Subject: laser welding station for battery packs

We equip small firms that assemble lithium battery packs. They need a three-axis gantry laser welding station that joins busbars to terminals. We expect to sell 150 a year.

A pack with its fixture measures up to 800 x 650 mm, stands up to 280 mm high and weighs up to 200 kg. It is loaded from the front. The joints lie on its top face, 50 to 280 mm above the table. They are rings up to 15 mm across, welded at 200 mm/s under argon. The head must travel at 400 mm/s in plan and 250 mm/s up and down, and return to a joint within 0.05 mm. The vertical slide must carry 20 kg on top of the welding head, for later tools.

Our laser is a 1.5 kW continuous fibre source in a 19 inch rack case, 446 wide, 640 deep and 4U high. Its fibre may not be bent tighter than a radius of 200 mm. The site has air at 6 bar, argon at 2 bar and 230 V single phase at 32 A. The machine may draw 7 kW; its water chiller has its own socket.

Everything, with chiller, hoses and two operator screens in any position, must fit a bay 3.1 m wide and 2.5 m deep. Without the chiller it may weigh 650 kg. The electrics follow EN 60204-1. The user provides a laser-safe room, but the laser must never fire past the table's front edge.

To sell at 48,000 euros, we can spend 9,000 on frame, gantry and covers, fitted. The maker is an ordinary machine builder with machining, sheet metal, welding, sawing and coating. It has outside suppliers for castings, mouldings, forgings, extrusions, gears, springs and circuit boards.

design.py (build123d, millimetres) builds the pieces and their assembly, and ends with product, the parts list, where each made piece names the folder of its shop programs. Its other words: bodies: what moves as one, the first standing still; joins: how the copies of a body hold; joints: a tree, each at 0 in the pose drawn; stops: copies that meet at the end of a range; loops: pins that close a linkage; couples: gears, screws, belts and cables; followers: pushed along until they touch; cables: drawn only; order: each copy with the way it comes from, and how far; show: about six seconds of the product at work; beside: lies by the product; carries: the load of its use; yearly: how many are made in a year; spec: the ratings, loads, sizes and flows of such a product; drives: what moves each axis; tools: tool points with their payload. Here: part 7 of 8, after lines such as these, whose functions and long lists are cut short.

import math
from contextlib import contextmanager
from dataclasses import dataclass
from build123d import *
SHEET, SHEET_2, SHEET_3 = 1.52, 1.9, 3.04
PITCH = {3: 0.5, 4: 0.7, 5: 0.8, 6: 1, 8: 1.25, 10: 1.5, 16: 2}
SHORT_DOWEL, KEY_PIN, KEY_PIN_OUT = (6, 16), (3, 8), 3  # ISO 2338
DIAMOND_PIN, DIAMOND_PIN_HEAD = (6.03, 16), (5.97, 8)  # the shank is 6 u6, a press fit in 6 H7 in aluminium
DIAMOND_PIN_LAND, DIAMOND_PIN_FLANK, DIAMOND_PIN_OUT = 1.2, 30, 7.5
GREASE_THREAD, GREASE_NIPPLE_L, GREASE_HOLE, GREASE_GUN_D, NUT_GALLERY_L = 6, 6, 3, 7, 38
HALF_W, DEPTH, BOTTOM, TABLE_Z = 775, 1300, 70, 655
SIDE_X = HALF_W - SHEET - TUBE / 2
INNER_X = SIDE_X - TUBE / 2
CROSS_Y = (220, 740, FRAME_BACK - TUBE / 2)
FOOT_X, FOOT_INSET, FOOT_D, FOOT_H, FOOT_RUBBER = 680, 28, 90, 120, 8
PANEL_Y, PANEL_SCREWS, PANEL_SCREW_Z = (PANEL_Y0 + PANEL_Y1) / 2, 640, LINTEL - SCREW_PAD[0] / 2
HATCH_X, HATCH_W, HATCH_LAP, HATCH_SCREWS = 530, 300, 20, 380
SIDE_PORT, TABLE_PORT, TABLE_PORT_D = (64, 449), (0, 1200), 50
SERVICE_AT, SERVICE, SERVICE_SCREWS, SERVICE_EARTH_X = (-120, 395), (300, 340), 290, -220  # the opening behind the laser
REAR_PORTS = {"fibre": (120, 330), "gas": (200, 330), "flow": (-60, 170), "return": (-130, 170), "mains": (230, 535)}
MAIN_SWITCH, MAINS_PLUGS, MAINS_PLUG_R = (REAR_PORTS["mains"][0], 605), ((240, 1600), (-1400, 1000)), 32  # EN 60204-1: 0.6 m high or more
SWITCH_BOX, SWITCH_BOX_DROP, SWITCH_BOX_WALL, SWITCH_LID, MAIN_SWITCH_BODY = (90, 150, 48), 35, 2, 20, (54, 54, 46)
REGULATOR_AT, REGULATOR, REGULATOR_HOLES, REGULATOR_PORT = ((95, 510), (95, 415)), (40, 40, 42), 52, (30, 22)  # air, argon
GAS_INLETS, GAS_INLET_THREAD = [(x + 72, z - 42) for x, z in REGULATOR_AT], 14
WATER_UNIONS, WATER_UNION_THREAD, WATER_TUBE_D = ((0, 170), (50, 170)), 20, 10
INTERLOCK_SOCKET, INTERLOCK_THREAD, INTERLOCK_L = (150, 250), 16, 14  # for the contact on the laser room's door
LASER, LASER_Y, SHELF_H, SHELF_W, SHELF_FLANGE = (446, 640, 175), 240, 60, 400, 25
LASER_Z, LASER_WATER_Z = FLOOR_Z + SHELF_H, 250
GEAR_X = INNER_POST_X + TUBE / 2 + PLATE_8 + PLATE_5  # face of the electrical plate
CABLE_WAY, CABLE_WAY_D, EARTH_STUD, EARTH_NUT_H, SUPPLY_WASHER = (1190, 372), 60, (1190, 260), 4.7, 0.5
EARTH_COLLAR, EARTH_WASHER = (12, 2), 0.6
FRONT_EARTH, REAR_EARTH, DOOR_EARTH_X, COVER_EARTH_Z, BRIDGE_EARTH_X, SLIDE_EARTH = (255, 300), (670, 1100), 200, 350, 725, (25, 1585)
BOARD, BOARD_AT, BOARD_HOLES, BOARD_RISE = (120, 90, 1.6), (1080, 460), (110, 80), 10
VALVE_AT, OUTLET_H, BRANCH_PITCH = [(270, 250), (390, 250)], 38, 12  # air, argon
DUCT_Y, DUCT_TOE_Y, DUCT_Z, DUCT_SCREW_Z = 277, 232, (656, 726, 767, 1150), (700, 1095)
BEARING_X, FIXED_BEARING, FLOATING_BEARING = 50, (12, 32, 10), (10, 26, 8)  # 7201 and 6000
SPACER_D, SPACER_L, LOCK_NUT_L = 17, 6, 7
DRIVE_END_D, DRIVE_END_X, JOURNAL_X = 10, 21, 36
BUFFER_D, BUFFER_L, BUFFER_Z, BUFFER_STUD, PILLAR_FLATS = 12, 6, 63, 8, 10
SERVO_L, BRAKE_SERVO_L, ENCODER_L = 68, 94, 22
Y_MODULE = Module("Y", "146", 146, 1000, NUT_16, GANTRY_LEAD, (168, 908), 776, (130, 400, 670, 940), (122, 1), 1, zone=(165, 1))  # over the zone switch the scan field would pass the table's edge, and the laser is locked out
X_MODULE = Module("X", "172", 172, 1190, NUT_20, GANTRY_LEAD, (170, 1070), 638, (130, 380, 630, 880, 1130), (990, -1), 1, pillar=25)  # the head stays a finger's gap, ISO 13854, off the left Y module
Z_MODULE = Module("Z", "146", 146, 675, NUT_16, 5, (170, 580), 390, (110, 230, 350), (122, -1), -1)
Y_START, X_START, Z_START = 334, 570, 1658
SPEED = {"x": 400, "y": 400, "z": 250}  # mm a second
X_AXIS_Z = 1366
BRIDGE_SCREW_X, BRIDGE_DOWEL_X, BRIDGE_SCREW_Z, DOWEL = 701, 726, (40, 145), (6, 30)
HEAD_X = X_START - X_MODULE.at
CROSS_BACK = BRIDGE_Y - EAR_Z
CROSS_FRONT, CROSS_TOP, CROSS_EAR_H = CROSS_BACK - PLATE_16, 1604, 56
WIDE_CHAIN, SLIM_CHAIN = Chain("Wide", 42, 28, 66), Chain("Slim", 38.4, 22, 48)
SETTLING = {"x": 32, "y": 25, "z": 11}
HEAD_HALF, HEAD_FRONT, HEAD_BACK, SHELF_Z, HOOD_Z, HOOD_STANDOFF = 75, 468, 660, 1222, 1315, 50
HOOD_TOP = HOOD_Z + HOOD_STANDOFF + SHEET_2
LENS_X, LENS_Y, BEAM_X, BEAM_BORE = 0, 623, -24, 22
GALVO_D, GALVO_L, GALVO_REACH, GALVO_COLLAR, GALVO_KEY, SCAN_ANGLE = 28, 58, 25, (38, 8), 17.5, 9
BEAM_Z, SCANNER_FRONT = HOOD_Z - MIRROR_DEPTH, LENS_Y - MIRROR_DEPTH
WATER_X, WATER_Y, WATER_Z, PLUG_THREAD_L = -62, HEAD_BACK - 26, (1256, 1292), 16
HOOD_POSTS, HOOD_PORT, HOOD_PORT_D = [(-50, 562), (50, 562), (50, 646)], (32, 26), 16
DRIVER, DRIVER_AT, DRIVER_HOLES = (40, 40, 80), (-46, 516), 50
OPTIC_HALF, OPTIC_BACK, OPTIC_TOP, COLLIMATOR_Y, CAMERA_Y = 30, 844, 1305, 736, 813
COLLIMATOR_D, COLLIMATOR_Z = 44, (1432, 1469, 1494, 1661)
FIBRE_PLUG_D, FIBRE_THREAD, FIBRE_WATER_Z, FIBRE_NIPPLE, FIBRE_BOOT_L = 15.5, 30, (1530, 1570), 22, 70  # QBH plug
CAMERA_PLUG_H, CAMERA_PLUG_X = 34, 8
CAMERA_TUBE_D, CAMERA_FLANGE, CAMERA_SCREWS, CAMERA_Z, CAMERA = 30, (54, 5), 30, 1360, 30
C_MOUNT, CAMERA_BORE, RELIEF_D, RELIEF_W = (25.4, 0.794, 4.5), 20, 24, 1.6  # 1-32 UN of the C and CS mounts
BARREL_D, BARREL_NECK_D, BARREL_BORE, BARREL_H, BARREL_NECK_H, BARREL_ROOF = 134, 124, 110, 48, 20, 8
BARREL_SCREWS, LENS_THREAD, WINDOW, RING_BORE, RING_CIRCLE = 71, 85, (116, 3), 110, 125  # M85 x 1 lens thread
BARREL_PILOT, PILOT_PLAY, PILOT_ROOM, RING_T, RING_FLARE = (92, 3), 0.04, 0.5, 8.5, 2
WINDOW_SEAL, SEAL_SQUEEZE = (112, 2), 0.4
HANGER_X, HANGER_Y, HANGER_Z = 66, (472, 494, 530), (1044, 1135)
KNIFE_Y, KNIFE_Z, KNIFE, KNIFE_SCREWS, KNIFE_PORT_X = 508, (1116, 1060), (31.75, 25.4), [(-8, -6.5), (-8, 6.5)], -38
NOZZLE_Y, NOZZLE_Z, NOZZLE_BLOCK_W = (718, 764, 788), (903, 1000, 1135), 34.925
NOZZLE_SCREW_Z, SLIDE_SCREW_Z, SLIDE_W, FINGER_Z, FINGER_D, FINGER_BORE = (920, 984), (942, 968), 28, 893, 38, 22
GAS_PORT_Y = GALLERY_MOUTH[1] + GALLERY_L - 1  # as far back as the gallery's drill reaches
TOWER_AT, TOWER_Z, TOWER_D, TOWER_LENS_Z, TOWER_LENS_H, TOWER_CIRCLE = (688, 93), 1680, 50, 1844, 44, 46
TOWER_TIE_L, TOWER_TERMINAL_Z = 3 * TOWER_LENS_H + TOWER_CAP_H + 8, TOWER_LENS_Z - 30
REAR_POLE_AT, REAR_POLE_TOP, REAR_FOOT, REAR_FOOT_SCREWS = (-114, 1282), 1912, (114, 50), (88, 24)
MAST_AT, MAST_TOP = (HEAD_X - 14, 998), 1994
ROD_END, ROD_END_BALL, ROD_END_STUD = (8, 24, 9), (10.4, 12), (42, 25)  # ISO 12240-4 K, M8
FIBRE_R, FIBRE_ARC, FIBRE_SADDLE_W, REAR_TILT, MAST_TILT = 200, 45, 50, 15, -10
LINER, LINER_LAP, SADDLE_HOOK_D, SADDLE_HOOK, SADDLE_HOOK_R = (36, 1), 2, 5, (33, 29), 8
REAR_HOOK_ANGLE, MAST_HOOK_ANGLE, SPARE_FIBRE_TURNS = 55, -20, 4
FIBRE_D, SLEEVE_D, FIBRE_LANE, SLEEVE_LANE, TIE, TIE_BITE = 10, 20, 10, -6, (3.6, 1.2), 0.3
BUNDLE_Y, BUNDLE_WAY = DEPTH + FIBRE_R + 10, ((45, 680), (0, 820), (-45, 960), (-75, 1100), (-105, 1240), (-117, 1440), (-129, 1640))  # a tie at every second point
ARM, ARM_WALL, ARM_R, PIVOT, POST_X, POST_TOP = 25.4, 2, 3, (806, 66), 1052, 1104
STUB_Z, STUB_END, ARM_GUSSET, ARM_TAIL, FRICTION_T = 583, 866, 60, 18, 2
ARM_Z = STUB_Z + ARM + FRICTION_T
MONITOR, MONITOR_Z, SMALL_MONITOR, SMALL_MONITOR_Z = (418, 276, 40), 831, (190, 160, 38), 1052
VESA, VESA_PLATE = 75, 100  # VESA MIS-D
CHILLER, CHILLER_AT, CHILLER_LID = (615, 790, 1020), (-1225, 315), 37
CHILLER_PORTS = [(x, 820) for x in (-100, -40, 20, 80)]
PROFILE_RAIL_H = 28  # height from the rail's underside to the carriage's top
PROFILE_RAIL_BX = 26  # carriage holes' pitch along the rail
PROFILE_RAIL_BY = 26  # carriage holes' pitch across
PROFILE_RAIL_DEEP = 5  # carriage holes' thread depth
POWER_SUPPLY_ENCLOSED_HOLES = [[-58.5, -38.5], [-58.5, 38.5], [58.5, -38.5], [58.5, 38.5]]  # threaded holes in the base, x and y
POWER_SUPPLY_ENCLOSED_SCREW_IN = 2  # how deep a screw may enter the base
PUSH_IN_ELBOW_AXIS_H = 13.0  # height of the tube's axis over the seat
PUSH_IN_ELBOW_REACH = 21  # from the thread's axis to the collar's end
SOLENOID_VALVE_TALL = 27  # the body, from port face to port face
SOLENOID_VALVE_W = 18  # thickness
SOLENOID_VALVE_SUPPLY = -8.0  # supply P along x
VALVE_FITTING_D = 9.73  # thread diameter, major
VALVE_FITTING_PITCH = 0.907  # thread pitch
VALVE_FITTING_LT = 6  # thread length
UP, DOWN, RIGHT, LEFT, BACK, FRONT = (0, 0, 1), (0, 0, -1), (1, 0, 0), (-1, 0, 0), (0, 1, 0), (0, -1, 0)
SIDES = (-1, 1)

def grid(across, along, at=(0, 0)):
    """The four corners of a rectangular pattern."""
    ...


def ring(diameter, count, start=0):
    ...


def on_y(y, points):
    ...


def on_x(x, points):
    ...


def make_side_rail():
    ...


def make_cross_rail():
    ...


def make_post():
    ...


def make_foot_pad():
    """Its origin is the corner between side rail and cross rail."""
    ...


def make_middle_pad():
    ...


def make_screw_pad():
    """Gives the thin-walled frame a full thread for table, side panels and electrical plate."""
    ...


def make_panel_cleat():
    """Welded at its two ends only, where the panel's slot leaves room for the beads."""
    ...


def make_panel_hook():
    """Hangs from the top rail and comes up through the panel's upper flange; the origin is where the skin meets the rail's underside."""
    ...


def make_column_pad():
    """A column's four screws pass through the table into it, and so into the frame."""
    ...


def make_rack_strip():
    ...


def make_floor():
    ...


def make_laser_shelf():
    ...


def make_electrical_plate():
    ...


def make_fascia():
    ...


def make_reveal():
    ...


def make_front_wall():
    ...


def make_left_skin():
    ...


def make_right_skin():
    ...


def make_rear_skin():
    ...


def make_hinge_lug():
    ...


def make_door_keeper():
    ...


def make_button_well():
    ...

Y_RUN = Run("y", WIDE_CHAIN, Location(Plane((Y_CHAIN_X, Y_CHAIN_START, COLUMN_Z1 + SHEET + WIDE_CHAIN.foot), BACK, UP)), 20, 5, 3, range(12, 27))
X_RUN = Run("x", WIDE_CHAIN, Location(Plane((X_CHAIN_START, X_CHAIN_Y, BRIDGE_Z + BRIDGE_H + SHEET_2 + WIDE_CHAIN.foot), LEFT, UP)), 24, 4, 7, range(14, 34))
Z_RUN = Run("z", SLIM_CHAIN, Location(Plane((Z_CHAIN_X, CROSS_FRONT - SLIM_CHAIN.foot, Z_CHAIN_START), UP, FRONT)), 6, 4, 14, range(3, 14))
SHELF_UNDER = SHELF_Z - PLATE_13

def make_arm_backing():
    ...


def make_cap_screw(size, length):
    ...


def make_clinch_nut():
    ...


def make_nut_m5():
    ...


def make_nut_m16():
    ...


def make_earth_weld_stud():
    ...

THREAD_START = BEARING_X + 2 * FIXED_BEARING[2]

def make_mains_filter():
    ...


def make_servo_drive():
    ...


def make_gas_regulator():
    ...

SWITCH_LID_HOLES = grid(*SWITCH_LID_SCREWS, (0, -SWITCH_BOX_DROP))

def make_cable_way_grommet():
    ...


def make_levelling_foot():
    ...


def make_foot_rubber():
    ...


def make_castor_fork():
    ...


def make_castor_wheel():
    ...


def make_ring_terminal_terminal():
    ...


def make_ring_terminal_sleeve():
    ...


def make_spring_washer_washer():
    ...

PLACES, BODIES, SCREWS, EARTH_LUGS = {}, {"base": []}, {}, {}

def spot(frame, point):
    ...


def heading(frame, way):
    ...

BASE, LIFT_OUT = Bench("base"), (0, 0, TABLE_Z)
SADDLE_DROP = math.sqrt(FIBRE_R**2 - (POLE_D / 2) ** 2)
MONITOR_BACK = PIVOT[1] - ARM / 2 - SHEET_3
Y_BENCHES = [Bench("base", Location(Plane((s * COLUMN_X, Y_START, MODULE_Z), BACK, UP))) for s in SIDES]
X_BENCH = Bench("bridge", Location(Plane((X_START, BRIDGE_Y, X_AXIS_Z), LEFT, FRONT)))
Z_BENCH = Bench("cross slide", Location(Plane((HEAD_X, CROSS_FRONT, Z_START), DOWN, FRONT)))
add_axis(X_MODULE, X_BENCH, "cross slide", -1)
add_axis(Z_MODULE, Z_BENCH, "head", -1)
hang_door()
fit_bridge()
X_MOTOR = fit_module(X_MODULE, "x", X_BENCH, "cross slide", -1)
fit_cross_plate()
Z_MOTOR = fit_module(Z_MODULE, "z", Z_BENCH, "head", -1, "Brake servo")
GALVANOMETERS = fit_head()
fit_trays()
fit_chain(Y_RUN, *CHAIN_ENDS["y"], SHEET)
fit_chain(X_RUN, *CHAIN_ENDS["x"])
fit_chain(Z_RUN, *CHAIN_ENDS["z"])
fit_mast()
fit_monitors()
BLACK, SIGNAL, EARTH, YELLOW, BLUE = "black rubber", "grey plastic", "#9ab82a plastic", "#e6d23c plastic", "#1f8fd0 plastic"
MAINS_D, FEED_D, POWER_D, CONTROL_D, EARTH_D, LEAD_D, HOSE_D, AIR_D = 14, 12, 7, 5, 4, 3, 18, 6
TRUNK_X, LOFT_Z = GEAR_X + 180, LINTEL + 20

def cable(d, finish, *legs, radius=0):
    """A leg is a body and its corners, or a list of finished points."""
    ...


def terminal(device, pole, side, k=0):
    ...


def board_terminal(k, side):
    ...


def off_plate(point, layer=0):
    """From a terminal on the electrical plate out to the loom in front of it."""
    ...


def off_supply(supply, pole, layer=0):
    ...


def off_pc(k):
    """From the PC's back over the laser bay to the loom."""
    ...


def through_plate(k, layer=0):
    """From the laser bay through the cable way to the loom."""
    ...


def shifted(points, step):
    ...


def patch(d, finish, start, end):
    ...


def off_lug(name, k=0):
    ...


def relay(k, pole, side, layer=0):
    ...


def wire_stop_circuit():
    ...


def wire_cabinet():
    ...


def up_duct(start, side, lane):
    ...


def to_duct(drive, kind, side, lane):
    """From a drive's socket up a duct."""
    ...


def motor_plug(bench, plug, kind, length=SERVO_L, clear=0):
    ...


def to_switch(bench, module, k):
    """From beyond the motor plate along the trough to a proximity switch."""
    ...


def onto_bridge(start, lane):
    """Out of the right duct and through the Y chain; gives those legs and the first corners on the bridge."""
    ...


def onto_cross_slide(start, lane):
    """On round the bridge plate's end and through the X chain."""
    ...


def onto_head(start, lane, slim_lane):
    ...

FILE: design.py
def wire_axes():
    leads = {"motor": POWER_D, "encoder": CONTROL_D}
    for drive, (side, bench) in enumerate(zip(SIDES, Y_BENCHES)):
        x, y, z = motor_plug(bench, DOWN, "motor")
        cable(POWER_D, BLACK, ("base", *to_duct(drive, "motor", side, (-8, 13)), (x, y, z - 120), (x, y, z)))
        x, y, z = motor_plug(bench, DOWN, "encoder", clear=-5)
        cable(CONTROL_D, BLACK, ("base", *to_duct(drive, "encoder", side, (0, 13)), (x - 22, DUCT_Y + 32, z - 120), (x - 22, DUCT_Y + 32, z), (x - 6, y + 20, z), (x - 6, y + 8, z)))
        for k, switch in enumerate(Y_MODULE.switches):
            along, lane = to_switch(bench, Y_MODULE, k), (4 * k - 8, -13)
            x, y, z = along[0]
            start = up_duct(relay(1, 1 + drive, 1, 10 + drive), side, lane) if switch == Y_MODULE.zone else to_duct(drive, "inputs", side, lane)
            cable(LEAD_D, BLACK, ("base", *start, (x + 38, y, z - 120), (x + 38, y, z), *along))
    for k, (kind, d) in enumerate(leads.items()):
        lane = (7 * k - 14, -3)
        legs, first = onto_bridge(to_duct(2, kind, 1, lane), lane)
        cable(d, BLACK, *legs, ("bridge", *first, motor_plug(X_BENCH, BACK, kind, clear=4 * d), motor_plug(X_BENCH, BACK, kind)))
    for k, (kind, d, lane) in enumerate((("motor", POWER_D, (0, -3)), ("brake", LEAD_D, (15.5, 4)), ("encoder", CONTROL_D, (7, -3)))):
        start = up_duct(off_plate(terminal("Brake relay", 1, -1), 12), 1, lane) if kind == "brake" else to_duct(3, kind, 1, lane)
        legs, end = onto_cross_slide(start, lane)
        x, y, z = motor_plug(Z_BENCH, BACK, kind, BRAKE_SERVO_L, 42 + 7 * k)
        cable(d, BLACK, *legs, ("cross slide", end, (x, *end[1:]), (x, MAST_AT[1] + 10, end[2]), (x, y, z), motor_plug(Z_BENCH, BACK, kind, BRAKE_SERVO_L)))
    for k in range(3):
        lane, along = (3.5 * k - 15, 4), to_switch(X_BENCH, X_MODULE, k)
        legs, first = onto_bridge(to_duct(2, "inputs", 1, lane), lane)
        _, y, z = along[0]
        cable(LEAD_D, BLACK, *legs, ("bridge", *first, (X_START + 115, y, first[0][2]), (X_START + 115 if z > X_AXIS_Z else X_START + 80, y, z), *along[1:]))
        lane, along = (3.5 * k - 4, 4), to_switch(Z_BENCH, Z_MODULE, k)
        legs, end = onto_cross_slide(to_duct(3, "inputs", 1, lane), lane)
        x, y, z = HEAD_X + 75, CROSS_BACK + 6 + LEAD_D * k, CROSS_TOP + 30
        cable(LEAD_D, BLACK, *legs, ("cross slide", end, (x, *end[1:]), (x, y, z), (along[0][0], y, z), (*along[0][:2], z), *along[1:]))


def wire_earths():
    """Frame, table, door, each cover, and each body that carries a mains motor has a wire of its own; those of door and covers end on the frame, the others each at a clamp of its own."""
    clamp = lambda pole: off_plate(terminal("Earth terminals", pole, 1), 7 + pole)
    x, _, z = off_lug("frame")[0]
    patch(EARTH_D, EARTH, [off_lug("frame")[0], (x, CABLE_WAY[0], z), *off_plate((x, *CABLE_WAY), 7)], clamp(0))
    (crimp, _), (leaf, hanging_down) = off_lug("door"), off_lug("door", 1)
    cable(EARTH_D, EARTH, ("base", crimp, (x, CROSS_Y[0], z), (DOOR_EARTH_X - 60, CROSS_Y[0] - 15, z + 20), (DOOR_EARTH_X - 60, CROSS_Y[0] - 25, z + 60)), ("door", hanging_down, leaf))
    for k, s in enumerate(SIDES):
        patch(EARTH_D, EARTH, [off_lug("panel", k)[0], (s * REAR_EARTH[0], PANEL_Y, z), (s * INNER_X, PANEL_Y, z + 50), (s * SIDE_X, PANEL_Y + 150, z + 90)], off_lug("panel", k + 2))
        patch(EARTH_D, EARTH, [*off_lug("hatch", k), (s * (HATCH_X - 100), REAR_EARTH[1] + 50, z), (s * (HATCH_X - 100), CROSS_Y[2], z + 40)], off_lug("hatch", k + 2))
        crimp, clear = off_lug("beam", k)
        cable(EARTH_D, EARTH, ("base", *up_duct(clamp(3 + k), s, (10, 12 * s)), clear, crimp))
    patch(EARTH_D, EARTH, [*off_lug("service"), (SERVICE_EARTH_X + 60, REAR_EARTH[1] + 50, z), (SERVICE_EARTH_X + 60, CROSS_Y[2], z + 40)], off_lug("service", 1))
    (x, y, z), way = off_lug("table")[0], up_duct(clamp(5), 1, (12, -12))[:-2]
    cable(EARTH_D, EARTH, ("base", *way, (x, *way[-1][1:]), (x, way[-1][1], z), (x, y, z)))
    lane = (-19, 2)
    legs, (end, turn) = onto_bridge(up_duct(clamp(1), 1, lane), lane)
    crimp, clear = off_lug("bridge")
    cable(EARTH_D, EARTH, *legs, ("bridge", end, turn, (clear[0], turn[1], end[2] + 45), clear, crimp))
    lane = (19, 2)
    legs, end = onto_cross_slide(up_duct(clamp(2), 1, lane), lane)
    crimp, clear = off_lug("slide")
    cable(EARTH_D, EARTH, *legs, ("cross slide", end, (clear[0], *end[1:]), clear, crimp))


def to_monitor(k, z):
    """From inside the cabinet through the side grommet, in a loop, and along the back of arm and post."""
    y, low, behind = SIDE_PORT[0] + 8, SIDE_PORT[1] - 8 + 5 * k, PIVOT[1] + ARM / 2 + 4
    x, level = POST_X + (22 + 6 * (k // 2)) * SIDES[k % 2], ARM_Z - 8 + 5 * k
    loop = [(INNER_X - 45, CROSS_Y[0] + 100, low), (INNER_X - 45, y, low), (HALF_W + 60, y, low), (HALF_W + 75, behind, STUB_Z - 70), (HALF_W + 60, behind, STUB_Z - 20)]
    return loop, ("monitor arm", (STUB_END + 20, behind, level), (POST_X + 5 * k - 8, behind, level), (POST_X + 5 * k - 8, behind, z - 120), (x, behind, z - 90), (x, behind, z - 55), (x, MONITOR_BACK, z - 55))


def wire_head():
    lane, (x, y), top = (14, -3), (HEAD_X + DRIVER_AT[0], DRIVER_AT[1]), SHELF_Z + DRIVER[2]
    patch(CONTROL_D, SIGNAL, off_pc(3), off_supply(1, 6, 8))  # the scan card's pairs join the scanner's cable here
    legs, end = onto_head(up_duct(off_supply(1, 5, 9), 1, lane), lane, (0, 1))
    port_x, port_z = HEAD_X + HOOD_PORT[0], HOOD_TOP - HOOD_PORT[1]
    cable(POWER_D, BLACK, *legs, ("head", end, (*end[:2], SHELF_Z), (end[0] - 8, end[1] - 60, SHELF_Z), (port_x, COLLIMATOR_Y, port_z), (port_x, y, port_z), (x, y, port_z), (x, y, top)))
    tail, collar = GALVO_REACH + GALVO_L + GALVO_COLLAR[1] / 2, GALVO_COLLAR[0] / 2
    cable(LEAD_D, SIGNAL, ("head", (x + 10, y + 12, top), (x + 10, y + 12, BEAM_Z + tail), (HEAD_X + BEAM_X, LENS_Y - 45, BEAM_Z + tail), (HEAD_X + BEAM_X, LENS_Y - collar, BEAM_Z + tail)))
    cable(LEAD_D, SIGNAL, ("head", (x + 10, y - 10, top), (x + 10, y - 10, top + 16), (HEAD_X + LENS_X, LENS_Y - tail, top + 16), (HEAD_X + LENS_X, LENS_Y - tail, BEAM_Z + collar)))
    for k, start in enumerate((off_pc(4), off_plate(terminal("Terminal row", 10, -1), 12), off_supply(0, 4, 12))):
        loop, arm = to_monitor(k, SMALL_MONITOR_Z if k > 1 else MONITOR_Z)
        cable(LEAD_D if k > 1 else CONTROL_D, BLACK, ("base", *start, *loop), arm)
    loop, (arm, *corners) = to_monitor(3, SMALL_MONITOR_Z)
    for side, before, start in ((-1, [(arm, *reversed(corners))], [*reversed(loop), (TRUNK_X + 70, *loop[0][1:])]), (1, [], off_supply(0, 6, 11))):
        lane = (10 + 2 * side, 4)
        legs, end = onto_head(up_duct(start, 1, lane), lane, (6 * side, 2))
        x, z = HEAD_X + BEAM_X + side * CAMERA_PLUG_X, CAMERA_Z + CAMERA + CAMERA_PLUG_H
        cable(LEAD_D, BLACK, *before, *legs, ("head", end, (*end[:2], SHELF_Z + 12), (end[0] - 10, CAMERA_Y, SHELF_Z + 12), (HEAD_X + HEAD_HALF + side * 4, CAMERA_Y, CAMERA_Z - 20), (x + 45, CAMERA_Y, z + 16), (x, CAMERA_Y, z + 16), (x, CAMERA_Y, z)))


def over_saddles(d, across):
    """From the rear pole's saddle to the mast's; the bundle slides on both liners, and the free bow that it takes between them is left out."""
    marks = []
    for body, (x, y), top, angles in (("base", REAR_POLE_AT, REAR_POLE_TOP, (REAR_TILT + FIBRE_ARC, 16)), ("mast", MAST_AT, MAST_TOP, (16, MAST_HOOK_ANGLE))):
        for angle in angles:
            place = Location((x + across, y, top - SADDLE_DROP), (-angle, 0, 0))
            marks.append([body, spot(place, (0, 0, FIBRE_R + SHEET_2 + LINER[1] + d / 2)), heading(place, FRONT)])
    return marks


def hanging(port, across):
    """Out of a rear grommet, round a loop, away from the main switch, that gives the 1000 which the head draws in its far corners, and up behind the machine."""
    (x, z), reach, far = REAR_PORTS[port], 2.4 * FIBRE_R, BUNDLE_Y + 290
    slack = [(x, BUNDLE_Y, z), (x - reach, BUNDLE_Y, z), (x - reach, far, SLEEVE_D / 2), (x, far, SLEEVE_D / 2)]
    return slack + on_y(BUNDLE_Y, [(x + across, z) for x, z in BUNDLE_WAY])


def spare_fibre():
    """From the laser's outlet to a coil on its lid, and on to the rear grommet."""
    (x, z), back, lid = REAR_PORTS["fibre"], LASER_Y + LASER[1], LASER_Z + LASER[2] + FIBRE_D / 2 + 0.5
    square = ring(2 * math.sqrt(2) * (FIBRE_R + 5), 4, 225)
    coil = [(u, back - LASER[1] / 2 + v, lid + k * FIBRE_D / 4) for k, (u, v) in enumerate(square * SPARE_FIBRE_TURNS + square[:3])]
    return [(x, back + 40, z), (x, DEPTH - 100, z), (x - 2.2 * FIBRE_R, DEPTH - 100, lid), *coil, (FIBRE_R, back, coil[-1][2]), (x, DEPTH - 100, z)]

def lay_fibre_and_hoses():
    x, top = HEAD_X + BEAM_X, COLLIMATOR_Z[3] + FIBRE_BOOT_L
    laser_back, (gas_x, gas_z) = LASER_Y + LASER[1], REAR_PORTS["gas"]
    cable(FIBRE_D, YELLOW, ("base", *spare_fibre(), *hanging("fibre", FIBRE_LANE)), over_saddles(FIBRE_D, FIBRE_LANE), ("head", (x, COLLIMATOR_Y, top + 10), (x, COLLIMATOR_Y, top)), radius=FIBRE_R)
    mouth, sleeve = (x - 24, COLLIMATOR_Y + 26, top - 30), (gas_x, DEPTH - 40, gas_z)
    cable(SLEEVE_D, BLACK, ("base", sleeve, *hanging("gas", SLEEVE_LANE)), over_saddles(SLEEVE_D, SLEEVE_LANE), ("head", (*mouth[:2], top), mouth), radius=FIBRE_R)
    nipple = lambda k: [(x - FIBRE_NIPPLE - 26, COLLIMATOR_Y, FIBRE_WATER_Z[k]), (x - FIBRE_NIPPLE, COLLIMATOR_Y, FIBRE_WATER_Z[k])]
    jacket = lambda k: [(HEAD_X + WATER_X, HEAD_BACK + 60 - 14 * k, WATER_Z[k]), (HEAD_X + WATER_X, HEAD_BACK + 10, WATER_Z[k])]
    cable(AIR_D, BLUE, ("head", mouth, *nipple(1)))
    cable(AIR_D, BLUE, ("head", *reversed(nipple(0)), *jacket(1)))
    cable(AIR_D, BLUE, ("head", mouth, (x - 30, COLLIMATOR_Y + 22, FIBRE_WATER_Z[0]), *jacket(0)))
    beside = HEAD_X - HEAD_HALF - 8
    down = lambda k: [mouth, (x - 34, COLLIMATOR_Y + 16 + 7 * k, FIBRE_WATER_Z[0]), (beside, HEAD_BACK + 30 + 7 * k, HOOD_TOP)]
    for k, z in enumerate(KNIFE_Z):
        y, under = KNIFE_Y - KNIFE[0] / 2 - PUSH_IN_ELBOW_AXIS_H, HANGER_Y[2] - 20 + 8 * k
        loop = [(beside, under, SHELF_UNDER - 12), (HEAD_X + 10, under, SHELF_UNDER - 12), (HEAD_X + 40 + 10 * k, y, HANGER_Z[1] + 20), (HEAD_X + 40 + 10 * k, y, z)]
        cable(AIR_D, BLUE, ("head", *down(k), *loop, (HEAD_X + KNIFE_PORT_X + PUSH_IN_ELBOW_REACH - 8, y, z)), radius=26)
    jet = HEAD_X + LENS_X
    cable(AIR_D, BLUE, ("head", *down(2), (beside, HEAD_BACK + 20, HANGER_Z[1]), (jet - 10, GAS_PORT_Y, NOZZLE_Z[1] + 20), (jet, GAS_PORT_Y, FINGER_Z + 50), (jet, GAS_PORT_Y, FINGER_Z + 10)), radius=60)
    for k, ((inlet_x, inlet_z), (x, z), (valve_y, valve_z)) in enumerate(zip(GAS_INLETS, REGULATOR_AT, VALVE_AT)):
        level, way_in, way_out = GEAR_X + SOLENOID_VALVE_W / 2, through_plate(1 + 2 * k, 6 + k), through_plate(6 + k, 6 + k)
        near, far = DEPTH + REGULATOR_PORT[1], DEPTH + REGULATOR_PORT[1] + z - inlet_z
        cable(AIR_D, BLUE, ("base", (x + REGULATOR_PORT[0] - 8, near, z), *on_x(inlet_x, [(near, z), (far, z), (far, inlet_z), (DEPTH + 4, inlet_z)])))
        port_y, port_z = valve_y + SOLENOID_VALVE_SUPPLY, valve_z - SOLENOID_VALVE_TALL / 2
        patch(AIR_D, BLUE, [(inlet_x, DEPTH - 10, inlet_z), (inlet_x, way_in[0][1], inlet_z), *way_in], [(level, port_y, port_z - 8), *off_plate((level, port_y, port_z - 45), 6 + k)])
        mouth_z = valve_z + SOLENOID_VALVE_TALL / 2 + OUTLET_H
        for s in (0,) if k else SIDES:
            y = valve_y + s * BRANCH_PITCH / 2
            patch(AIR_D, BLUE, [(level, y, mouth_z - 10), *off_plate((level, y, mouth_z + 26), 6 + k)], [sleeve, *shifted([(gas_x, way_out[0][1], gas_z), *way_out], (0, s * AIR_D / 2, 0))])
    chiller_back = CHILLER_AT[1] + CHILLER[1] / 2
    to_floor = lambda x, z, d, lane: [(x, chiller_back + 110, z), (x, chiller_back + 110, d / 2), (x, DEPTH + lane, d / 2)]
    for k, (port_x, port_z) in enumerate(CHILLER_PORTS):
        d, (x, z), lane = HOSE_D if k < 2 else WATER_TUBE_D, (REAR_PORTS["flow"], REAR_PORTS["return"], *WATER_UNIONS)[k], 104 + 22 * k
        inside = on_x(x, [(DEPTH - 120, z), (laser_back + 140, LASER_WATER_Z), (laser_back + 25, LASER_WATER_Z)]) if k < 2 else [(x, DEPTH + 4, z)]
        cable(d, BLUE, ("base", (CHILLER_AT[0] + port_x, chiller_back + 30, port_z), *to_floor(CHILLER_AT[0] + port_x, port_z, d, lane), (x, DEPTH + lane, d / 2), (x, DEPTH + lane, z), *inside))
    for x, z in WATER_UNIONS:
        cable(AIR_D, BLUE, ("base", (x, DEPTH - 10, z), (x, DEPTH - 150, z), (gas_x, DEPTH - 150, gas_z), sleeve))
    x, arch = CHILLER_AT[0] + 140, TABLE_Z + 85
    aside, above = SERVICE_AT[0] - SERVICE[0] / 2 - 60, SERVICE_AT[1] + SERVICE[1] / 2 + 50
    alarm = [(x, chiller_back, 600), *to_floor(x, 600, HOSE_D, 22), *on_y(DEPTH + 22, [(aside, HOSE_D / 2), (aside, above), (-85, above), (-85, arch)]), (*TABLE_PORT, arch), (*TABLE_PORT, LOFT_Z + 20)]
    cable(HOSE_D, BLACK, ("base", *alarm))  # the conduit of the chiller's flow alarm
    patch(LEAD_D, SIGNAL, [alarm[-1], (*TABLE_PORT, LOFT_Z), (TRUNK_X, TABLE_PORT[1], LOFT_Z)], off_plate(board_terminal(5, -1)))
    x, y = MAINS_PLUGS[1]
    cable(MAINS_D, BLACK, ("base", (x, y, MAINS_PLUG_R), (x, y - 110, MAINS_PLUG_R), (x, chiller_back + 90, 300), (x, chiller_back, 300)))


wire_cabinet()
wire_stop_circuit()
wire_axes()
wire_earths()
wire_head()
lay_fibre_and_hoses()



RUNS = {run.axis: run for run in (X_RUN, Y_RUN, Z_RUN)}
ROLL_STEPS = 4
SEAM_ANGLE = 1  # a seam 18 across, inside the gas nozzle; the whole field of 160 square is used with the nozzle slide taken off


def rolled_pose(run, rolled):
    """The axis and its chain once the bend has rolled by so many links; one joint of the moving run is left to settle."""
    pins, rest, turns = run.pins(rolled), run.pins(), run.turns()
    end, loose = run.live.stop, SETTLING[run.axis]
    reach, lift = (end - loose) * run.chain.pitch, pins[end][1] - rest[end][1]
    shift = pins[end][0] - rest[end][0] + reach - math.sqrt(reach**2 - lift**2)
    hinges = {f"{run.axis} chain {k}": round(angle - turns[k], 3) for k, angle in enumerate(run.turns(rolled)) if k in run.live and k != loose}
    return {run.axis: round(shift * sum(heading(run.frame, RIGHT)), 3), **hinges}


def show():
    steps, now = [], dict.fromkeys(RUNS, 0)

    def travel(**links):
        while moving := [axis for axis, goal in links.items() if now[axis] != ROLL_STEPS * goal]:
            for axis in moving:
                now[axis] += 1 if now[axis] < ROLL_STEPS * links[axis] else -1
            seconds = round(max(2 * RUNS[axis].chain.pitch / ROLL_STEPS / SPEED[axis] for axis in moving), 4)
            steps.append({"move": {joint: value for axis, run in RUNS.items() for joint, value in rolled_pose(run, now[axis] / ROLL_STEPS).items()}, "seconds": seconds, "steady": True})

    def weld():
        for first, second in (*ring(2 * SEAM_ANGLE, 4), (0, 0)):
            steps.append({"move": {"first mirror": round(first, 3), "second mirror": round(second, 3)}, "light": True, "seconds": 0.08, "steady": True})

    for x, y in ((4, -2), (0, -6), (-3, -3)):
        travel(x=x, y=y, z=-1)
        travel(z=-2)
        weld()
        travel(z=-1)
    travel(x=0, y=0, z=1)
    travel(z=0)
    return steps


# Pieces

GREY, WHITE, LIGHT = "#45494d paint", "#f1f1f3 paint", "#dcdee3 paint"
ANODISED, RED = "#e6e8ec anodised aluminium", "#d8283c anodised aluminium"
STEEL, SHEET_STEEL, PLATE_ALLOY, PROFILE_ALLOY, SHEET_ALLOY = "mild steel S235", "steel DC01", "aluminium 6061-T6", "aluminium 6063-T6", "aluminium 5052-H32"


def made(material, finish, *names):
    return {name: {"folder": name.lower().replace(" ", "_"), "material": material, "finish": finish} for name in names}


def bought(name, parts):
    """A unit as sold; each of its parts has a material, a finish, its grams and any threads."""
    return {piece: {"bought": name, "material": material, "finish": finish, "grams": grams, **({"threads": threads} if threads else {})} for piece, (material, finish, grams, *threads) in parts.items()}


def male(size, pitch, z0, z1):
    return {"male": True, "d": size, "pitch": pitch, "from": [0, 0, z0], "to": [0, 0, z1]}


def female(size, pitch, z0, z1, at=(0, 0)):
    return {"male": False, "d": size, "pitch": pitch, "from": [*at, z0], "to": [*at, z1]}


def standoff_threads(length, size=3):
    return male(size, PITCH[size], 0, -2 * size), female(size, PITCH[size], length, length - 2.5 * size)


def screw_set(module, grams):
    parts = {
        f"{module.name} ball screw": ("bearing steel", "bright steel", round(0.0058 * module.nut.screw**2 * module.length), male(FIXED_BEARING[0], 1, JOURNAL_X, BEARING_X - 3)),
        f"{module.name} ball nut": ("bearing steel", "grey steel", grams),
    }
    return bought(f"ball screw and nut {module.nut.screw} x {module.lead}, C5, thread {module.length - THREAD_START} long, ends machined, DIN 69051 form B nut with grease groove", parts)


def servo_set(name, piece, grams):
    return bought(name, {piece: ("aluminium", "aluminium", grams), f"{piece} rotor": ("steel", "bright steel", 290), f"{piece} encoder": ("pa6", "black plastic", 90)})


def chain_set(chain, grams):
    name = f"drag chain {chain.height} x {chain.width}, pitch {chain.pitch}, with end links"
    return bought(name, {f"{chain.name} chain {part}": ("pa6", "#26272a plastic", grams) for part in ("link", "fixed end", "moving end")})


VESA_THREADS = [{"male": False, "d": 4, "pitch": PITCH[4], "from": [x, 0, z], "to": [x, -9, z]} for x, z in grid(VESA, VESA)]
BLOCK_THREADS = [female(4, PITCH[4], PROFILE_RAIL_H, PROFILE_RAIL_H - PROFILE_RAIL_DEEP, at) for at in grid(PROFILE_RAIL_BX, PROFILE_RAIL_BY)]
SUPPLY_THREADS = [female(3, PITCH[3], 0, POWER_SUPPLY_ENCLOSED_SCREW_IN, at) for at in POWER_SUPPLY_ENCLOSED_HOLES]
VALVE_THREAD = male(VALVE_FITTING_D, VALVE_FITTING_PITCH, 0, -VALVE_FITTING_LT)

PIECES = {
    **made(STEEL, GREY, "Side rail", "Cross rail", "Post", "Foot pad", "Middle pad", "Screw pad", "Column pad", "Panel cleat", "Panel hook", "Rack strip", "Arm backing", "Hinge lug", "Door keeper"),
    **made(SHEET_STEEL, GREY, "Floor", "Laser shelf", "Fascia", "Reveal", "Front wall", "Left skin", "Right skin", "Rear skin", "Button well"),
    **made(SHEET_STEEL, LIGHT, "Side panel", "Rear hatch", "Service hatch"),
    **made(SHEET_STEEL, WHITE, "Door", "Name plate", "Duct front", "Duct cheek", "Y tray", "X tray", "Fibre saddle", "VESA plate"),
    **made(STEEL, WHITE, "Tray bracket", "Mast bracket", "Tower pole", "Rear pole", "Fibre mast", "Pole flange", "Tower flange", "Rear pole foot"),
    **made(STEEL, WHITE, "Arm wall plate", "Arm gusset", "Arm stub", "Monitor arm", "Monitor post", "Pivot bush", "Stay block"),
    **made(STEEL, WHITE, "Arm stop", "Mast foot", "Mast lifter", "Saddle rim", "Saddle hook"),
    **made("stainless steel 303", "stainless steel", "Mast post", "Lift rod"),
    **made("acetal (POM)", "white plastic", "Mast bush"),
    **made("structural steel S355", WHITE, "Pivot pin"),
    **made(SHEET_ALLOY, "aluminium", "Electrical plate", "Supply plate"),
    **made("stainless steel 304", "stainless steel", "Button plate", "Door stay", "Clamp plate"),
    **made("steel C45", "blackened steel", "Bearing spacer"),
    **made(STEEL, "blackened steel", "Bearing cap"),
    **made(PLATE_ALLOY, "polished aluminium", "Table"),
    **made(PROFILE_ALLOY, ANODISED, "Column", "Bridge box", "Y trough", "X trough", "Z trough", "Y cover", "X cover", "Z cover"),
    **made(PLATE_ALLOY, RED, "Motor plate 146", "Motor plate 172", "End plate 146", "End plate 172", "Lens barrel", "Window ring"),
    **made(PLATE_ALLOY, ANODISED, "Column foot", "Beam plate", "Carriage 146", "Carriage 172", "Nut housing 146", "Nut housing 172", "Bearing block"),
    **made(PLATE_ALLOY, ANODISED, "Left saddle", "Right saddle", "Left riser", "Right riser", "Bridge plate", "Chain arm", "Cross plate", "Z saddle"),
    **made(PLATE_ALLOY, ANODISED, "Head shelf", "Head gusset", "Scanner block", "Galvanometer seat", "Mirror block", "Camera tube", "Cover post"),
    **made(PLATE_ALLOY, ANODISED, "Knife hanger", "Air knife", "Nozzle cheek", "Nozzle block", "Nozzle slide", "Gas nozzle"),
    **made(SHEET_ALLOY, WHITE, "Scanner cover", "Scanner side"),
    **made(SHEET_ALLOY, "#ee4f42 paint", "Scanner hood"),
    **made("FR4", "green", "IO board"),
    **SCREWS,
    "Lock nut M4": {"bought": "ISO10511 M4"},
    "Clinch nut": {"bought": "CLINCH M4"},
    "Nut M5": {"bought": "ISO4032 M5"},
    "Washer M3": {"bought": "ISO7089 M3"},
    "Earth stud": {"bought": "ISO4762 M5x20"},
    "Window seal": {"bought": f"ORING {WINDOW_SEAL[0]}x{WINDOW_SEAL[1]}"},
    "Nut M16": {"bought": "ISO4032 M16"},
    "Dowel": {"bought": f"ISO2338 {DOWEL[0]}x{DOWEL[1]}"},
    "Short dowel": {"bought": f"ISO2338 {SHORT_DOWEL[0]}x{SHORT_DOWEL[1]}"},
    "Key pin": {"bought": f"ISO2338 {KEY_PIN[0]}x{KEY_PIN[1]}"},
    "Hinge washer": {"bought": "NYLON M6"},
    "Door buffer": {"bought": "FOOT 20x10"},
    **bought(f"diamond locating pin {DIAMOND_PIN[0]:.0f} u6 x {DIAMOND_PIN[1]}, hardened and ground, head {DIAMOND_PIN_HEAD[0]} -0.01 x {DIAMOND_PIN_HEAD[1]}, lands {DIAMOND_PIN_LAND}", {"Diamond pin": ("steel", "ground steel", 2.8)}),
    **bought("shoulder screw 6 x 6, M5", {"Hinge pin": ("steel", "blackened steel", 5, male(5, PITCH[5], 0, -8))}),
    **bought("earthing weld stud M5 x 10 on a collar of 12", {"Earth weld stud": (STEEL, "copper plated steel", 3, male(5, PITCH[5], EARTH_COLLAR[1], EARTH_COLLAR[1] + 10))}),
    **bought("set screw M10 x 10, A4, precoated with thread sealant", {"Gallery plug": ("stainless steel", "stainless steel", 5, male(10, PITCH[10], 0, -10))}),
    **bought("set screw M6 x 6, A4, precoated with thread sealant", {"Nozzle plug": ("stainless steel", "stainless steel", 1, male(6, PITCH[6], 0, -6))}),
    **bought("serrated lock washer M5, DIN 6798 A, A2", {"Serrated washer": ("stainless steel", "stainless steel", 0.25)}),
    **bought("flush funnel grease nipple M6 x 6", {"Grease nipple": ("steel", "zinc steel", 1, male(GREASE_THREAD, PITCH[GREASE_THREAD], 0, -GREASE_NIPPLE_L))}),
    **bought("rod end M8, male, with a dry-sliding polymer ball, bore 8", {"Rod end": ("stainless steel", "stainless steel", 34, male(ROD_END[0], PITCH[8], ROD_END_STUD[1] - ROD_END_STUD[0], -ROD_END_STUD[0]))}),
    **bought("self-adhesive nylon wear strip, 36 x 1", {"Saddle liner": ("pa66", "white plastic", 13)}),
    "Bundle tie": {"bought": "low-profile nylon hose tie, 3.6 wide, closed round a bundle of 30", "material": "pa66", "finish": "black plastic", "grams": 0.5, "flexible": True},
    **bought("snap-in flush pull 96 x 32", {"Panel pull": ("pa6", "#dcdee3 plastic", 13)}),
    **bought("tube end plug for tube 25.4 x 25.4 x 2, black", {"Stub plug": ("ldpe", "black plastic", 3)}),
    **bought("tube end plug for tube 25.4 x 25.4 x 2, white", {"Arm plug": ("ldpe", "white plastic", 3)}),
    **bought("fibre friction washer 17 x 25 x 2", {"Friction washer": ("phenolic laminate", "dark grey plastic", 1)}),
    **bought("brass spacing pillar, 50 long, M3 stud and thread", {"Hood standoff": ("brass", "brass", 11, *standoff_threads(HOOD_STANDOFF))}),
    **bought("brass spacing pillar, 10 long, M3 stud and thread", {"Board standoff": ("brass", "brass", 2, *standoff_threads(BOARD_RISE))}),
    **bought("steel spacing pillar, 25 long, M4 stud and thread", {"Buffer pillar": ("steel", "zinc steel", 17, *standoff_threads(X_MODULE.pillar, 4))}),
    **bought("self-locking bearing nut M12 x 1", {"Bearing lock nut": ("steel", "blackened steel", 11, female(FIXED_BEARING[0], 1, 0, LOCK_NUT_L))}),
    **bought("angular contact ball bearing 7201 2RS, 12 x 32 x 10", {"Fixed bearing inner": ("bearing steel", "bright steel", 11), "Fixed bearing outer": ("bearing steel", "bright steel", 26)}),
    "Floating bearing inner": {"bought": "BEARING 6000"},
    "Floating bearing outer": {"bought": "BEARING 6000"},
    **bought("rubber end buffer 12 x 6, M4 stud", {"End buffer": ("rubber", "black rubber", 3, male(4, PITCH[4], 0, -BUFFER_STUD))}),
    **bought("profile rail and carriage 15, standard, cut to length, greased from the top, 11.4 kN", {
        **{f"{module.name} rail": ("bearing steel", "ground steel", round(1.45 * module.rail_length)) for module in (X_MODULE, Y_MODULE, Z_MODULE)},
        "Guide block": ("bearing steel", "ground steel", 180, *BLOCK_THREADS),
    }),
    **screw_set(Y_MODULE, 241),
    **screw_set(X_MODULE, 380),
    **screw_set(Z_MODULE, 241),
    **bought("disc coupling 30 x 34 with clamp hubs, bores 14 and 10, 4 N m", {"Coupling": ("aluminium", "aluminium", 50)}),
    **servo_set("AC servo motor 60 frame, 230 V 400 W, 1.27 N m, 3000 rpm, 17 bit encoder, high-inertia type", "Servo", 850),
    **servo_set("AC servo motor 60 frame, 230 V 400 W, 1.27 N m, 3000 rpm, 17 bit encoder, 24 V spring brake", "Brake servo", 1300),
    **bought("inductive proximity switch 24 V, PNP, normally closed, 5 mm", {"Proximity switch": ("pbt", "black plastic", 14)}),
    **chain_set(WIDE_CHAIN, 28),
    **chain_set(SLIM_CHAIN, 16),
    **bought("galvanometer motor with mirror and position sensor, 14 mm aperture, 15 V", {"Galvanometer": ("steel", "blackened steel", 210), "Scan mirror": ("glass", "chrome", 28), "Long scan mirror": ("glass", "chrome", 30)}),
    **bought("two-axis galvanometer driver, XY2-100, 15 V 3 A", {"Scanner driver": ("aluminium", "black paint", 160)}),
    **bought("mounted 45 degree dichroic mirror, 1070 nm", {"Dichroic mirror": ("aluminium", "black paint", 60)}),
    **bought("mounted 45 degree mirror, 400 to 700 nm", {"Camera mirror": ("aluminium", "black paint", 60)}),
    **bought("F-theta field lens, f 254, M85 x 1, fused silica", {"Field lens": ("glass", "clear", 750, male(LENS_THREAD, 1, BARREL_PILOT[1], -BARREL_ROOF))}),
    **bought("protective window 116 x 3, fused silica", {"Protective window": ("glass", "clear", 70)}),
    **bought("QBH fibre collimator, f 100", {"Collimator": ("aluminium", WHITE, 300), "Collimator lens": ("glass", "clear", 11), "Focus ring": ("aluminium", RED, 110), "Fibre socket": ("stainless steel", "stainless steel", 110, male(FIBRE_THREAD, 1, COLLIMATOR_Z[2], COLLIMATOR_Z[2] - 12))}),
    **bought("QBH plug of the laser's 50 um delivery fibre, water cooled", {
        "Fibre plug": ("stainless steel", "stainless steel", 260), "Fibre boot": ("tpe", "#e6d23c plastic", 16),
        "Fibre lock ring": ("stainless steel", "stainless steel", 38, female(FIBRE_THREAD, 1, COLLIMATOR_Z[2] - 8, COLLIMATOR_Z[2] + 3)),
    }),
    **bought("CS-mount CCD camera 24 V 2 W with back-focus setting and plugs", {"Camera": ("aluminium", "black paint", 70, female(*C_MOUNT[:2], 0, C_MOUNT[2] + 1.5)), "Camera video plug": ("pvc", "yellow plastic", 6), "Camera power plug": ("pvc", "red plastic", 6)}),
    **bought("continuous fibre laser source 1500 W, 1070 nm, 19 inch 4U, 230 V 5 kW, water cooled", {"Laser source": ("steel", "#d9d6cc paint", 45000)}),
    **bought("industrial PC with motion and scan cards, 230 V 200 W", {"Industrial PC": ("steel", "black paint", 7000)}),
    **bought("AC servo drive 230 V 400 W, 2.8 A, peak 8.4 A, two-channel safe torque off, brake output", {"Servo drive": ("pc", "dark grey plastic", 800)}),
    **bought("enclosed power supply +-15 V 150 W, 5 A, 159 x 97 x 30", {"Scanner supply": ("aluminium", "aluminium", 480, *SUPPLY_THREADS), "Scanner supply cover": ("pc", "clear", 2)}),
    **bought("enclosed main isolating switch with detent, lockable, 2-pole, 230 V 40 A", {
        "Main switch": ("pa6", "grey plastic", 290, *[female(4, PITCH[4], SWITCH_BOX[2], SWITCH_BOX[2] - 10, at) for at in SWITCH_LID_HOLES]),
        "Main switch plate": ("abs", "yellow plastic", 55), "Main switch knob": ("pa6", "red plastic", 18),
    }),
    **bought("mains plug IEC 60309, 230 V 32 A, earthed", {"Mains plug": ("pa6", "blue plastic", 230)}),
    **bought("bulkhead union for 6 mm tube, M14 x 1, 10 bar", {"Gas inlet": ("brass", "nickel", 28, male(GAS_INLET_THREAD, 1, 0, -14)), "Gas inlet nut": ("brass", "nickel", 3, female(GAS_INLET_THREAD, 1, 0, 4))}),
    **bought("bulkhead reducing union for 10 and 6 mm tube, M20 x 1, 10 bar", {
        "Water union": ("stainless steel", "stainless steel", 70, male(WATER_UNION_THREAD, 1, 0, -14)), "Water union nut": ("stainless steel", "stainless steel", 7, female(WATER_UNION_THREAD, 1, 0, 5)),
    }),
    **bought("push-in Y fitting G1/8, two 6 mm tubes, 10 bar", {"Air branch": ("brass", "nickel", 26, VALVE_THREAD)}),
    **bought("panel socket M12, 8-pole, M16 x 1.5 mounting thread, with nut", {
        "Interlock socket": ("brass", "nickel", 22, male(INTERLOCK_THREAD, 1.5, 0, -INTERLOCK_L)), "Interlock socket nut": ("brass", "nickel", 5, female(INTERLOCK_THREAD, 1.5, 0, 4)),
    }),
    **bought("push-in needle throttle G1/8, 6 mm tube, 10 bar", {"Argon throttle": ("brass", "nickel", 32, VALVE_THREAD)}),
    **bought("sintered exhaust silencer G1/8", {"Silencer": ("sintered bronze", "brass", 9, VALVE_THREAD)}),
    **bought("rubber grommet for a 60 mm hole, 60 x 54, 5 mm panel", {"Cable way grommet": ("rubber", "black rubber", 9)}),
    **bought("rubber grommet for a 50 mm hole, 50 x 44, 12.7 mm panel", {"Table grommet": ("rubber", "black rubber", 11)}),
    **bought("rubber grommet for a 16 mm hole, 16 x 10, 2 mm panel", {"Hood grommet": ("rubber", "black rubber", 2)}),
    **bought("rubber sleeve grommet for a 14 mm hole, bore 8, head 2", {"Pole grommet": ("rubber", "black rubber", 2)}),
    **bought("rubber sleeve grommet for a 14 mm hole, bore 8, head 8", {"Pole foot grommet": ("rubber", "black rubber", 4)}),
    **bought("mains filter 250 V 32 A", {"Mains filter": ("steel", "zinc steel", 550)}),
    **bought("DIN rail 35 x 7.5", {"DIN rail": ("steel", "zinc steel", 185)}),
    **bought("circuit breaker C32 with residual-current trip 30 mA, 2-pole, 230 V", {"Circuit breaker": ("pa6", "white plastic", 220)}),
    **bought("miniature circuit breaker C10, 1 pole and neutral, 230 V", {"Drive breaker": ("pa6", "white plastic", 120)}),
    **bought("miniature circuit breaker C6, 1 pole and neutral, 230 V", {"Control breaker": ("pa6", "white plastic", 120)}),
    **bought("contactor 40 A with mirror contact, 24 V coil", {"Contactor": ("pa6", "grey plastic", 380)}),
    **bought("two-channel safety relay 24 V", {"Safety relay": ("pa6", "yellow plastic", 190)}),
    **bought("row of 15 rail terminals 6 mm2, 41 A, with bridges", {"Terminal row": ("pa6", "grey plastic", 220)}),
    **bought("row of 7 earth terminals 6 mm2, with bridges", {"Earth terminals": ("pa6", "#9ab82a plastic", 150)}),
    **bought("rail relay 24 V, 6 A, with surge suppressor", {"Brake relay": ("pa6", "grey plastic", 60)}),
    **bought("gas pressure regulator with gauge, pressure switch and bracket, 6 mm tube, 8 bar", {"Gas regulator": ("aluminium", "grey paint", 200)}),
    **bought("machine levelling foot M16 x 80, base 90, rubber pad, 1000 kg", {"Levelling foot": ("steel", "chrome", 620, male(16, PITCH[16], 42, FOOT_H)), "Foot rubber": ("rubber", "#e8a020 rubber", 60)}),
    **bought("low heavy swivel castor, top plate 60 x 60, 50 x 30 nylon, 200 kg", {"Castor fork": ("steel", "black paint", 260), "Castor wheel": ("pa6", "black plastic", 65)}),
    **bought("snap-in swing handle latch 32 x 115 with detent", {"Latch case": ("pa6", "black plastic", 55), "Latch handle": ("zinc", "black paint", 75), "Latch button": ("zinc", "chrome", 9), "Latch cam": ("steel", "zinc steel", 30)}),
    **bought("LCD monitor 19 inch, VESA 75, 230 V 20 W", {"Monitor": ("abs", "#1c1c1e plastic", 1500, *VESA_THREADS), "Monitor screen": ("glass", "#060707 plastic", 800)}),
    **bought("LCD video monitor 8 inch, VESA 75, 24 V 8 W", {"Camera monitor": ("abs", "#2b2b2e plastic", 520, *VESA_THREADS), "Camera monitor screen": ("glass", "#1b1b20 plastic", 140)}),
    **bought("LED signal tower 50, three tiers and buzzer, 24 V 5 W", {
        "Tower base": ("abs", "white plastic", 170, female(4, PITCH[4], TOWER_LENS_Z - TOWER_Z, TOWER_LENS_Z - TOWER_Z - 12)),
        "Tower tie screw": ("steel", "zinc steel", 15, male(4, PITCH[4], 20 - TOWER_TIE_L, -TOWER_TIE_L)),
        "Green lamp": ("pc", "#0f8a4a plastic", 35), "Amber lamp": ("pc", "#f59a14 plastic", 35), "Red lamp": ("pc", "#e8202a plastic", 35), "Tower cap": ("abs", "white plastic", 12),
    }),
    **bought("dual-circuit water chiller for a fibre laser, 230 V 2.5 kW", {
        "Chiller case": ("steel", WHITE, 42000), "Chiller compressor": ("steel", "black paint", 22000), "Chiller pump": ("steel", "grey paint", 11000), "Chiller tank": ("stainless steel", "stainless steel", 11000),
        "Chiller filter": ("pa6", "#101112 plastic", 200), "Chiller catch": ("pa6", "black plastic", 10), "Chiller plug": ("pa6", "black plastic", 2),
        "Chiller fan guard": ("steel", "black paint", 3800), "Chiller fan": ("aluminium", "grey paint", 900), "Chiller eye": ("steel", "zinc steel", 100),
        "Chiller display": ("abs", "#2c3440 plastic", 250), "Chiller switch": ("abs", "black plastic", 150), "Chiller gauge": ("stainless steel", "chrome", 180),
        "Chiller castor": ("steel", "#3a2a26 paint", 260), "Chiller wheel": ("pa6", "#6b2a2c plastic", 65),
    }),
    "Emergency stop": {"bought": "emergency stop button 22 mm, 40 mm head, twist release, 2 NC", "material": "pa6", "finish": "black plastic", "grams": 14, "threads": [{"male": True, "d": 22, "pitch": 1.5, "from": [0, 0, -13], "to": [0, 0, -0.5]}]},
    "Emergency stop head": {"bought": "emergency stop button 22 mm, 40 mm head, twist release, 2 NC", "material": "pa6", "finish": "#f0452e plastic", "grams": 14},
    "Emergency stop nut": {"bought": "emergency stop button 22 mm, 40 mm head, twist release, 2 NC", "material": "pa6", "finish": "grey plastic", "grams": 4, "threads": [{"male": False, "d": 22, "pitch": 1.5, "from": [0, 0, -8.122], "to": [0, 0, -2.024]}]},
    "Emergency stop contacts": {"bought": "emergency stop button 22 mm, 40 mm head, twist release, 2 NC", "material": "pa6", "finish": "grey plastic", "grams": 28},
    "Push button barrel": {"bought": "industrial push button 22 mm, momentary, flush, 1 NO, lit 24 V", "material": "pa66", "finish": "chrome", "grams": 12, "threads": [{"male": True, "d": 22, "pitch": 1.5, "from": [0, 0, -1], "to": [0, 0, -14]}]},
    "Push button": {"bought": "industrial push button 22 mm, momentary, flush, 1 NO, lit 24 V", "material": "pc", "finish": "#1e90d8 plastic", "grams": 2.5},
    "Push button nut": {"bought": "industrial push button 22 mm, momentary, flush, 1 NO, lit 24 V", "material": "pa66", "finish": "grey plastic", "grams": 3, "threads": [{"male": False, "d": 22, "pitch": 1.5, "from": [0, 0, -2], "to": [0, 0, -7]}]},
    "Push button contacts": {"bought": "industrial push button 22 mm, momentary, flush, 1 NO, lit 24 V", "material": "pa66", "finish": "grey plastic", "grams": 30},
    "Fan": {"bought": "axial fan 120 x 120 x 25, 24 V, 135 m3/h", "material": "pbt, glass-filled", "finish": "black plastic", "grams": 101.5},
    "Fan rotor": {"bought": "axial fan 120 x 120 x 25, 24 V, 135 m3/h", "material": "pbt, glass-filled, on a steel ring magnet", "finish": "dark grey plastic", "grams": 70},
    "Control supply": {"bought": "enclosed power supply 24 V 150 W, 6.5 A, 159 x 97 x 30", "material": "aluminium", "finish": "aluminium", "grams": 480, "threads": [{"male": False, "d": 3, "pitch": 0.5, "from": [-58.5, -38.5, 0], "to": [-58.5, -38.5, 2]}, {"male": False, "d": 3, "pitch": 0.5, "from": [-58.5, 38.5, 0], "to": [-58.5, 38.5, 2]}, {"male": False, "d": 3, "pitch": 0.5, "from": [58.5, -38.5, 0], "to": [58.5, -38.5, 2]}, {"male": False, "d": 3, "pitch": 0.5, "from": [58.5, 38.5, 0], "to": [58.5, 38.5, 2]}]},
    "Control supply cover": {"bought": "enclosed power supply 24 V 150 W, 6.5 A, 159 x 97 x 30", "material": "pc", "finish": "clear", "grams": 2},
    "Elbow stud": {"bought": "push-in elbow M5, 6 mm tube, swivelling, 10 bar", "material": "brass", "finish": "nickel", "grams": 2.5, "threads": [{"male": True, "d": 5, "pitch": 0.8, "from": [0, 0, 0], "to": [0, 0, -4]}]},
    "Elbow body": {"bought": "push-in elbow M5, 6 mm tube, swivelling, 10 bar", "material": "pbt", "finish": "light grey plastic", "grams": 3.9},
    "Elbow collar": {"bought": "push-in elbow M5, 6 mm tube, swivelling, 10 bar", "material": "pom", "finish": "blue plastic", "grams": 0.26},
    "Push-in fitting": {"bought": "push-in pneumatic fitting M5, 6 mm tube, straight, 10 bar", "material": "brass", "finish": "nickel", "grams": 10.8, "threads": [{"male": True, "d": 5, "pitch": 0.8, "from": [0, 0, 0], "to": [0, 0, -4]}]},
    "Fitting collar": {"bought": "push-in pneumatic fitting M5, 6 mm tube, straight, 10 bar", "material": "pom", "finish": "black plastic", "grams": 0.26},
    "Circlip": {"bought": "shaft circlip DIN 471 10 x 1, groove 9.6 x 1.1", "material": "spring steel", "finish": "blackened spring steel", "grams": 0.427},

    "Gas valve": {"bought": "pneumatic solenoid valve 3/2, G1/8, 24 V DC, closed at rest", "material": "aluminium", "finish": "aluminium", "grams": 43, "threads": [{"male": False, "d": 9.728, "pitch": 0.907, "from": [0, 13.5, 9], "to": [0, 5.5, 9]}, {"male": False, "d": 9.728, "pitch": 0.907, "from": [-8, -13.5, 9], "to": [-8, -5.5, 9]}, {"male": False, "d": 9.728, "pitch": 0.907, "from": [8, -13.5, 9], "to": [8, -5.5, 9]}]},
    "Gas valve ends": {"bought": "pneumatic solenoid valve 3/2, G1/8, 24 V DC, closed at rest", "material": "pa6", "finish": "black plastic", "grams": 8},
    "Gas valve coil": {"bought": "pneumatic solenoid valve 3/2, G1/8, 24 V DC, closed at rest", "material": "pa6 over copper", "finish": "black plastic", "grams": 55},
    "Slot nut": {"bought": "T-slot nut for profile, slot 10, M5, drop-in with ball, steel", "material": "mild steel", "finish": "zinc steel", "grams": 19.9, "threads": [{"male": False, "d": 5, "pitch": 0.8, "from": [0, 0, 1.8], "to": [0, 0, -7.5]}]},
    "Valve fitting": {"bought": "push-in pneumatic fitting G1/8, 6 mm tube, straight, 10 bar", "material": "brass", "finish": "nickel", "grams": 14.1, "threads": [{"male": True, "d": 9.73, "pitch": 0.907, "from": [0, 0, 0], "to": [0, 0, -6]}]},
    "Valve fitting collar": {"bought": "push-in pneumatic fitting G1/8, 6 mm tube, straight, 10 bar", "material": "pom", "finish": "black plastic", "grams": 0.26},
    "Camera lens flint": {"bought": "achromatic doublet 25 mm, f 75 mm, coated 400-700 nm", "material": "glass", "finish": "clear glass", "grams": 4.29},
    "Camera lens crown": {"bought": "achromatic doublet 25 mm, f 75 mm, coated 400-700 nm", "material": "glass", "finish": "clear glass", "grams": 4.26},
    "Clamp knob": {"bought": "star knob 40, M8x20 stud, DIN 6336", "material": "pa6, glass-filled", "finish": "#5a1c24 plastic", "grams": 16.5},
    "Clamp knob stud": {"bought": "star knob 40, M8x20 stud, DIN 6336", "material": "zinc steel", "finish": "zinc steel", "grams": 13.6, "threads": [{"male": True, "d": 8, "pitch": 1.25, "from": [0, 0, 0], "to": [0, 0, -20]}]},
    "Mains gland": {"bought": "cable gland M25 x 1.5, cable 9 to 17 mm, nylon, IP68", "material": "pa6", "finish": "light grey", "grams": 9.9, "threads": [{"male": True, "d": 25, "pitch": 1.5, "from": [0, 0, 1], "to": [0, 0, -9]}]},
    "Gland seal": {"bought": "cable gland M25 x 1.5, cable 9 to 17 mm, nylon, IP68", "material": "rubber", "finish": "black", "grams": 3.2},
    "Gland dome nut": {"bought": "cable gland M25 x 1.5, cable 9 to 17 mm, nylon, IP68", "material": "pa6", "finish": "light grey", "grams": 6.2},
    "Gland locknut": {"bought": "cable gland M25 x 1.5, cable 9 to 17 mm, nylon, IP68", "material": "pa6", "finish": "light grey", "grams": 2.8, "threads": [{"male": False, "d": 25, "pitch": 1.5, "from": [0, 0, -2], "to": [0, 0, -8]}]},
    "Earth lug": {"bought": "crimp ring terminal M5, yellow, 4-6 mm2", "material": "copper, tinned", "finish": "tin", "grams": 1.41},
    "Earth lug sleeve": {"bought": "crimp ring terminal M5, yellow, 4-6 mm2", "material": "pvc", "finish": "yellow plastic", "grams": 0.19},
    "Earth lock washer": {"bought": "spring lock washer M5, DIN 127 B, 5.1 x 9.2 x 1.2", "material": "zinc steel", "finish": "zinc steel", "grams": 0.364},
    "Grommet": {"bought": "rubber grommet for a 40 mm hole, 40 x 32, 2 mm panel", "material": "rubber", "finish": "black rubber", "grams": 6.93, "flexible": True},
}


def thrust(torque, module, motors=1):
    """What the servos push with through their ball screws, at 90 per cent efficiency."""
    return round(motors * 0.9 * 2 * math.pi * torque / (module.lead / 1000))


def placed(piece, shape):
    return [place * shape for place in PLACES[piece]]


if __name__ == "__main__":
    assembly = Compound(children=[
        *placed("Side rail", make_side_rail()),  # Side rail
        *placed("Cross rail", make_cross_rail()),  # Cross rail
        *placed("Post", make_post()),  # Post
        *placed("Foot pad", make_foot_pad()),  # Foot pad
        *placed("Middle pad", make_middle_pad()),  # Middle pad
        *placed("Floor", make_floor()),  # Floor
        *placed("Clinch nut", make_clinch_nut()),  # Clinch nut
        *placed("Earth weld stud", make_earth_weld_stud()),  # Earth weld stud
        *placed("Laser shelf", make_laser_shelf()),  # Laser shelf
        *placed("Rack strip", make_rack_strip()),  # Rack strip
        *placed("Screw pad", make_screw_pad()),  # Screw pad
        *placed("Hinge lug", make_hinge_lug()),  # Hinge lug
        *placed("Panel cleat", make_panel_cleat()),  # Panel cleat
        *placed("Panel hook", make_panel_hook()),  # Panel hook
        *placed("Column pad", make_column_pad()),  # Column pad
        *placed("Arm backing", make_arm_backing()),  # Arm backing
        *placed("Front wall", make_front_wall()),  # Front wall
        *placed("Door keeper", make_door_keeper()),  # Door keeper
        *placed("Fascia", make_fascia()),  # Fascia
        *placed("Button well", make_button_well()),  # Button well
        *placed("Reveal", make_reveal()),  # Reveal
        *placed("Left skin", make_left_skin()),  # Left skin
        *placed("Right skin", make_right_skin()),  # Right skin
        *placed("Rear skin", make_rear_skin()),  # Rear skin
        *placed("Nut M16", make_nut_m16()),  # Nut M16
        *placed("Levelling foot", make_levelling_foot()),  # Levelling foot
        *placed("Foot rubber", make_foot_rubber()),  # Foot rubber
        *placed("Castor fork", make_castor_fork()),  # Castor fork
        *placed("Castor wheel", make_castor_wheel()),  # Castor wheel
        *placed("Earth lug", make_ring_terminal_terminal()),  # Earth lug
        *placed("Earth lug sleeve", make_ring_terminal_sleeve()),  # Earth lug sleeve
        *placed("Earth lock washer", make_spring_washer_washer()),  # Earth lock washer
        *placed("Nut M5", make_nut_m5()),  # Nut M5
        *placed("Electrical plate", make_electrical_plate()),  # Electrical plate
        *placed("Servo drive", make_servo_drive()),  # Servo drive
        *placed("Mains filter", make_mains_filter()),  # Mains filter
        *placed("Gas regulator", make_gas_regulator()),  # Gas regulator
        *placed("Earth stud", make_cap_screw(5, 20)),  # Earth stud
        *placed("Cable way grommet", make_cable_way_grommet()),  # Cable way grommet
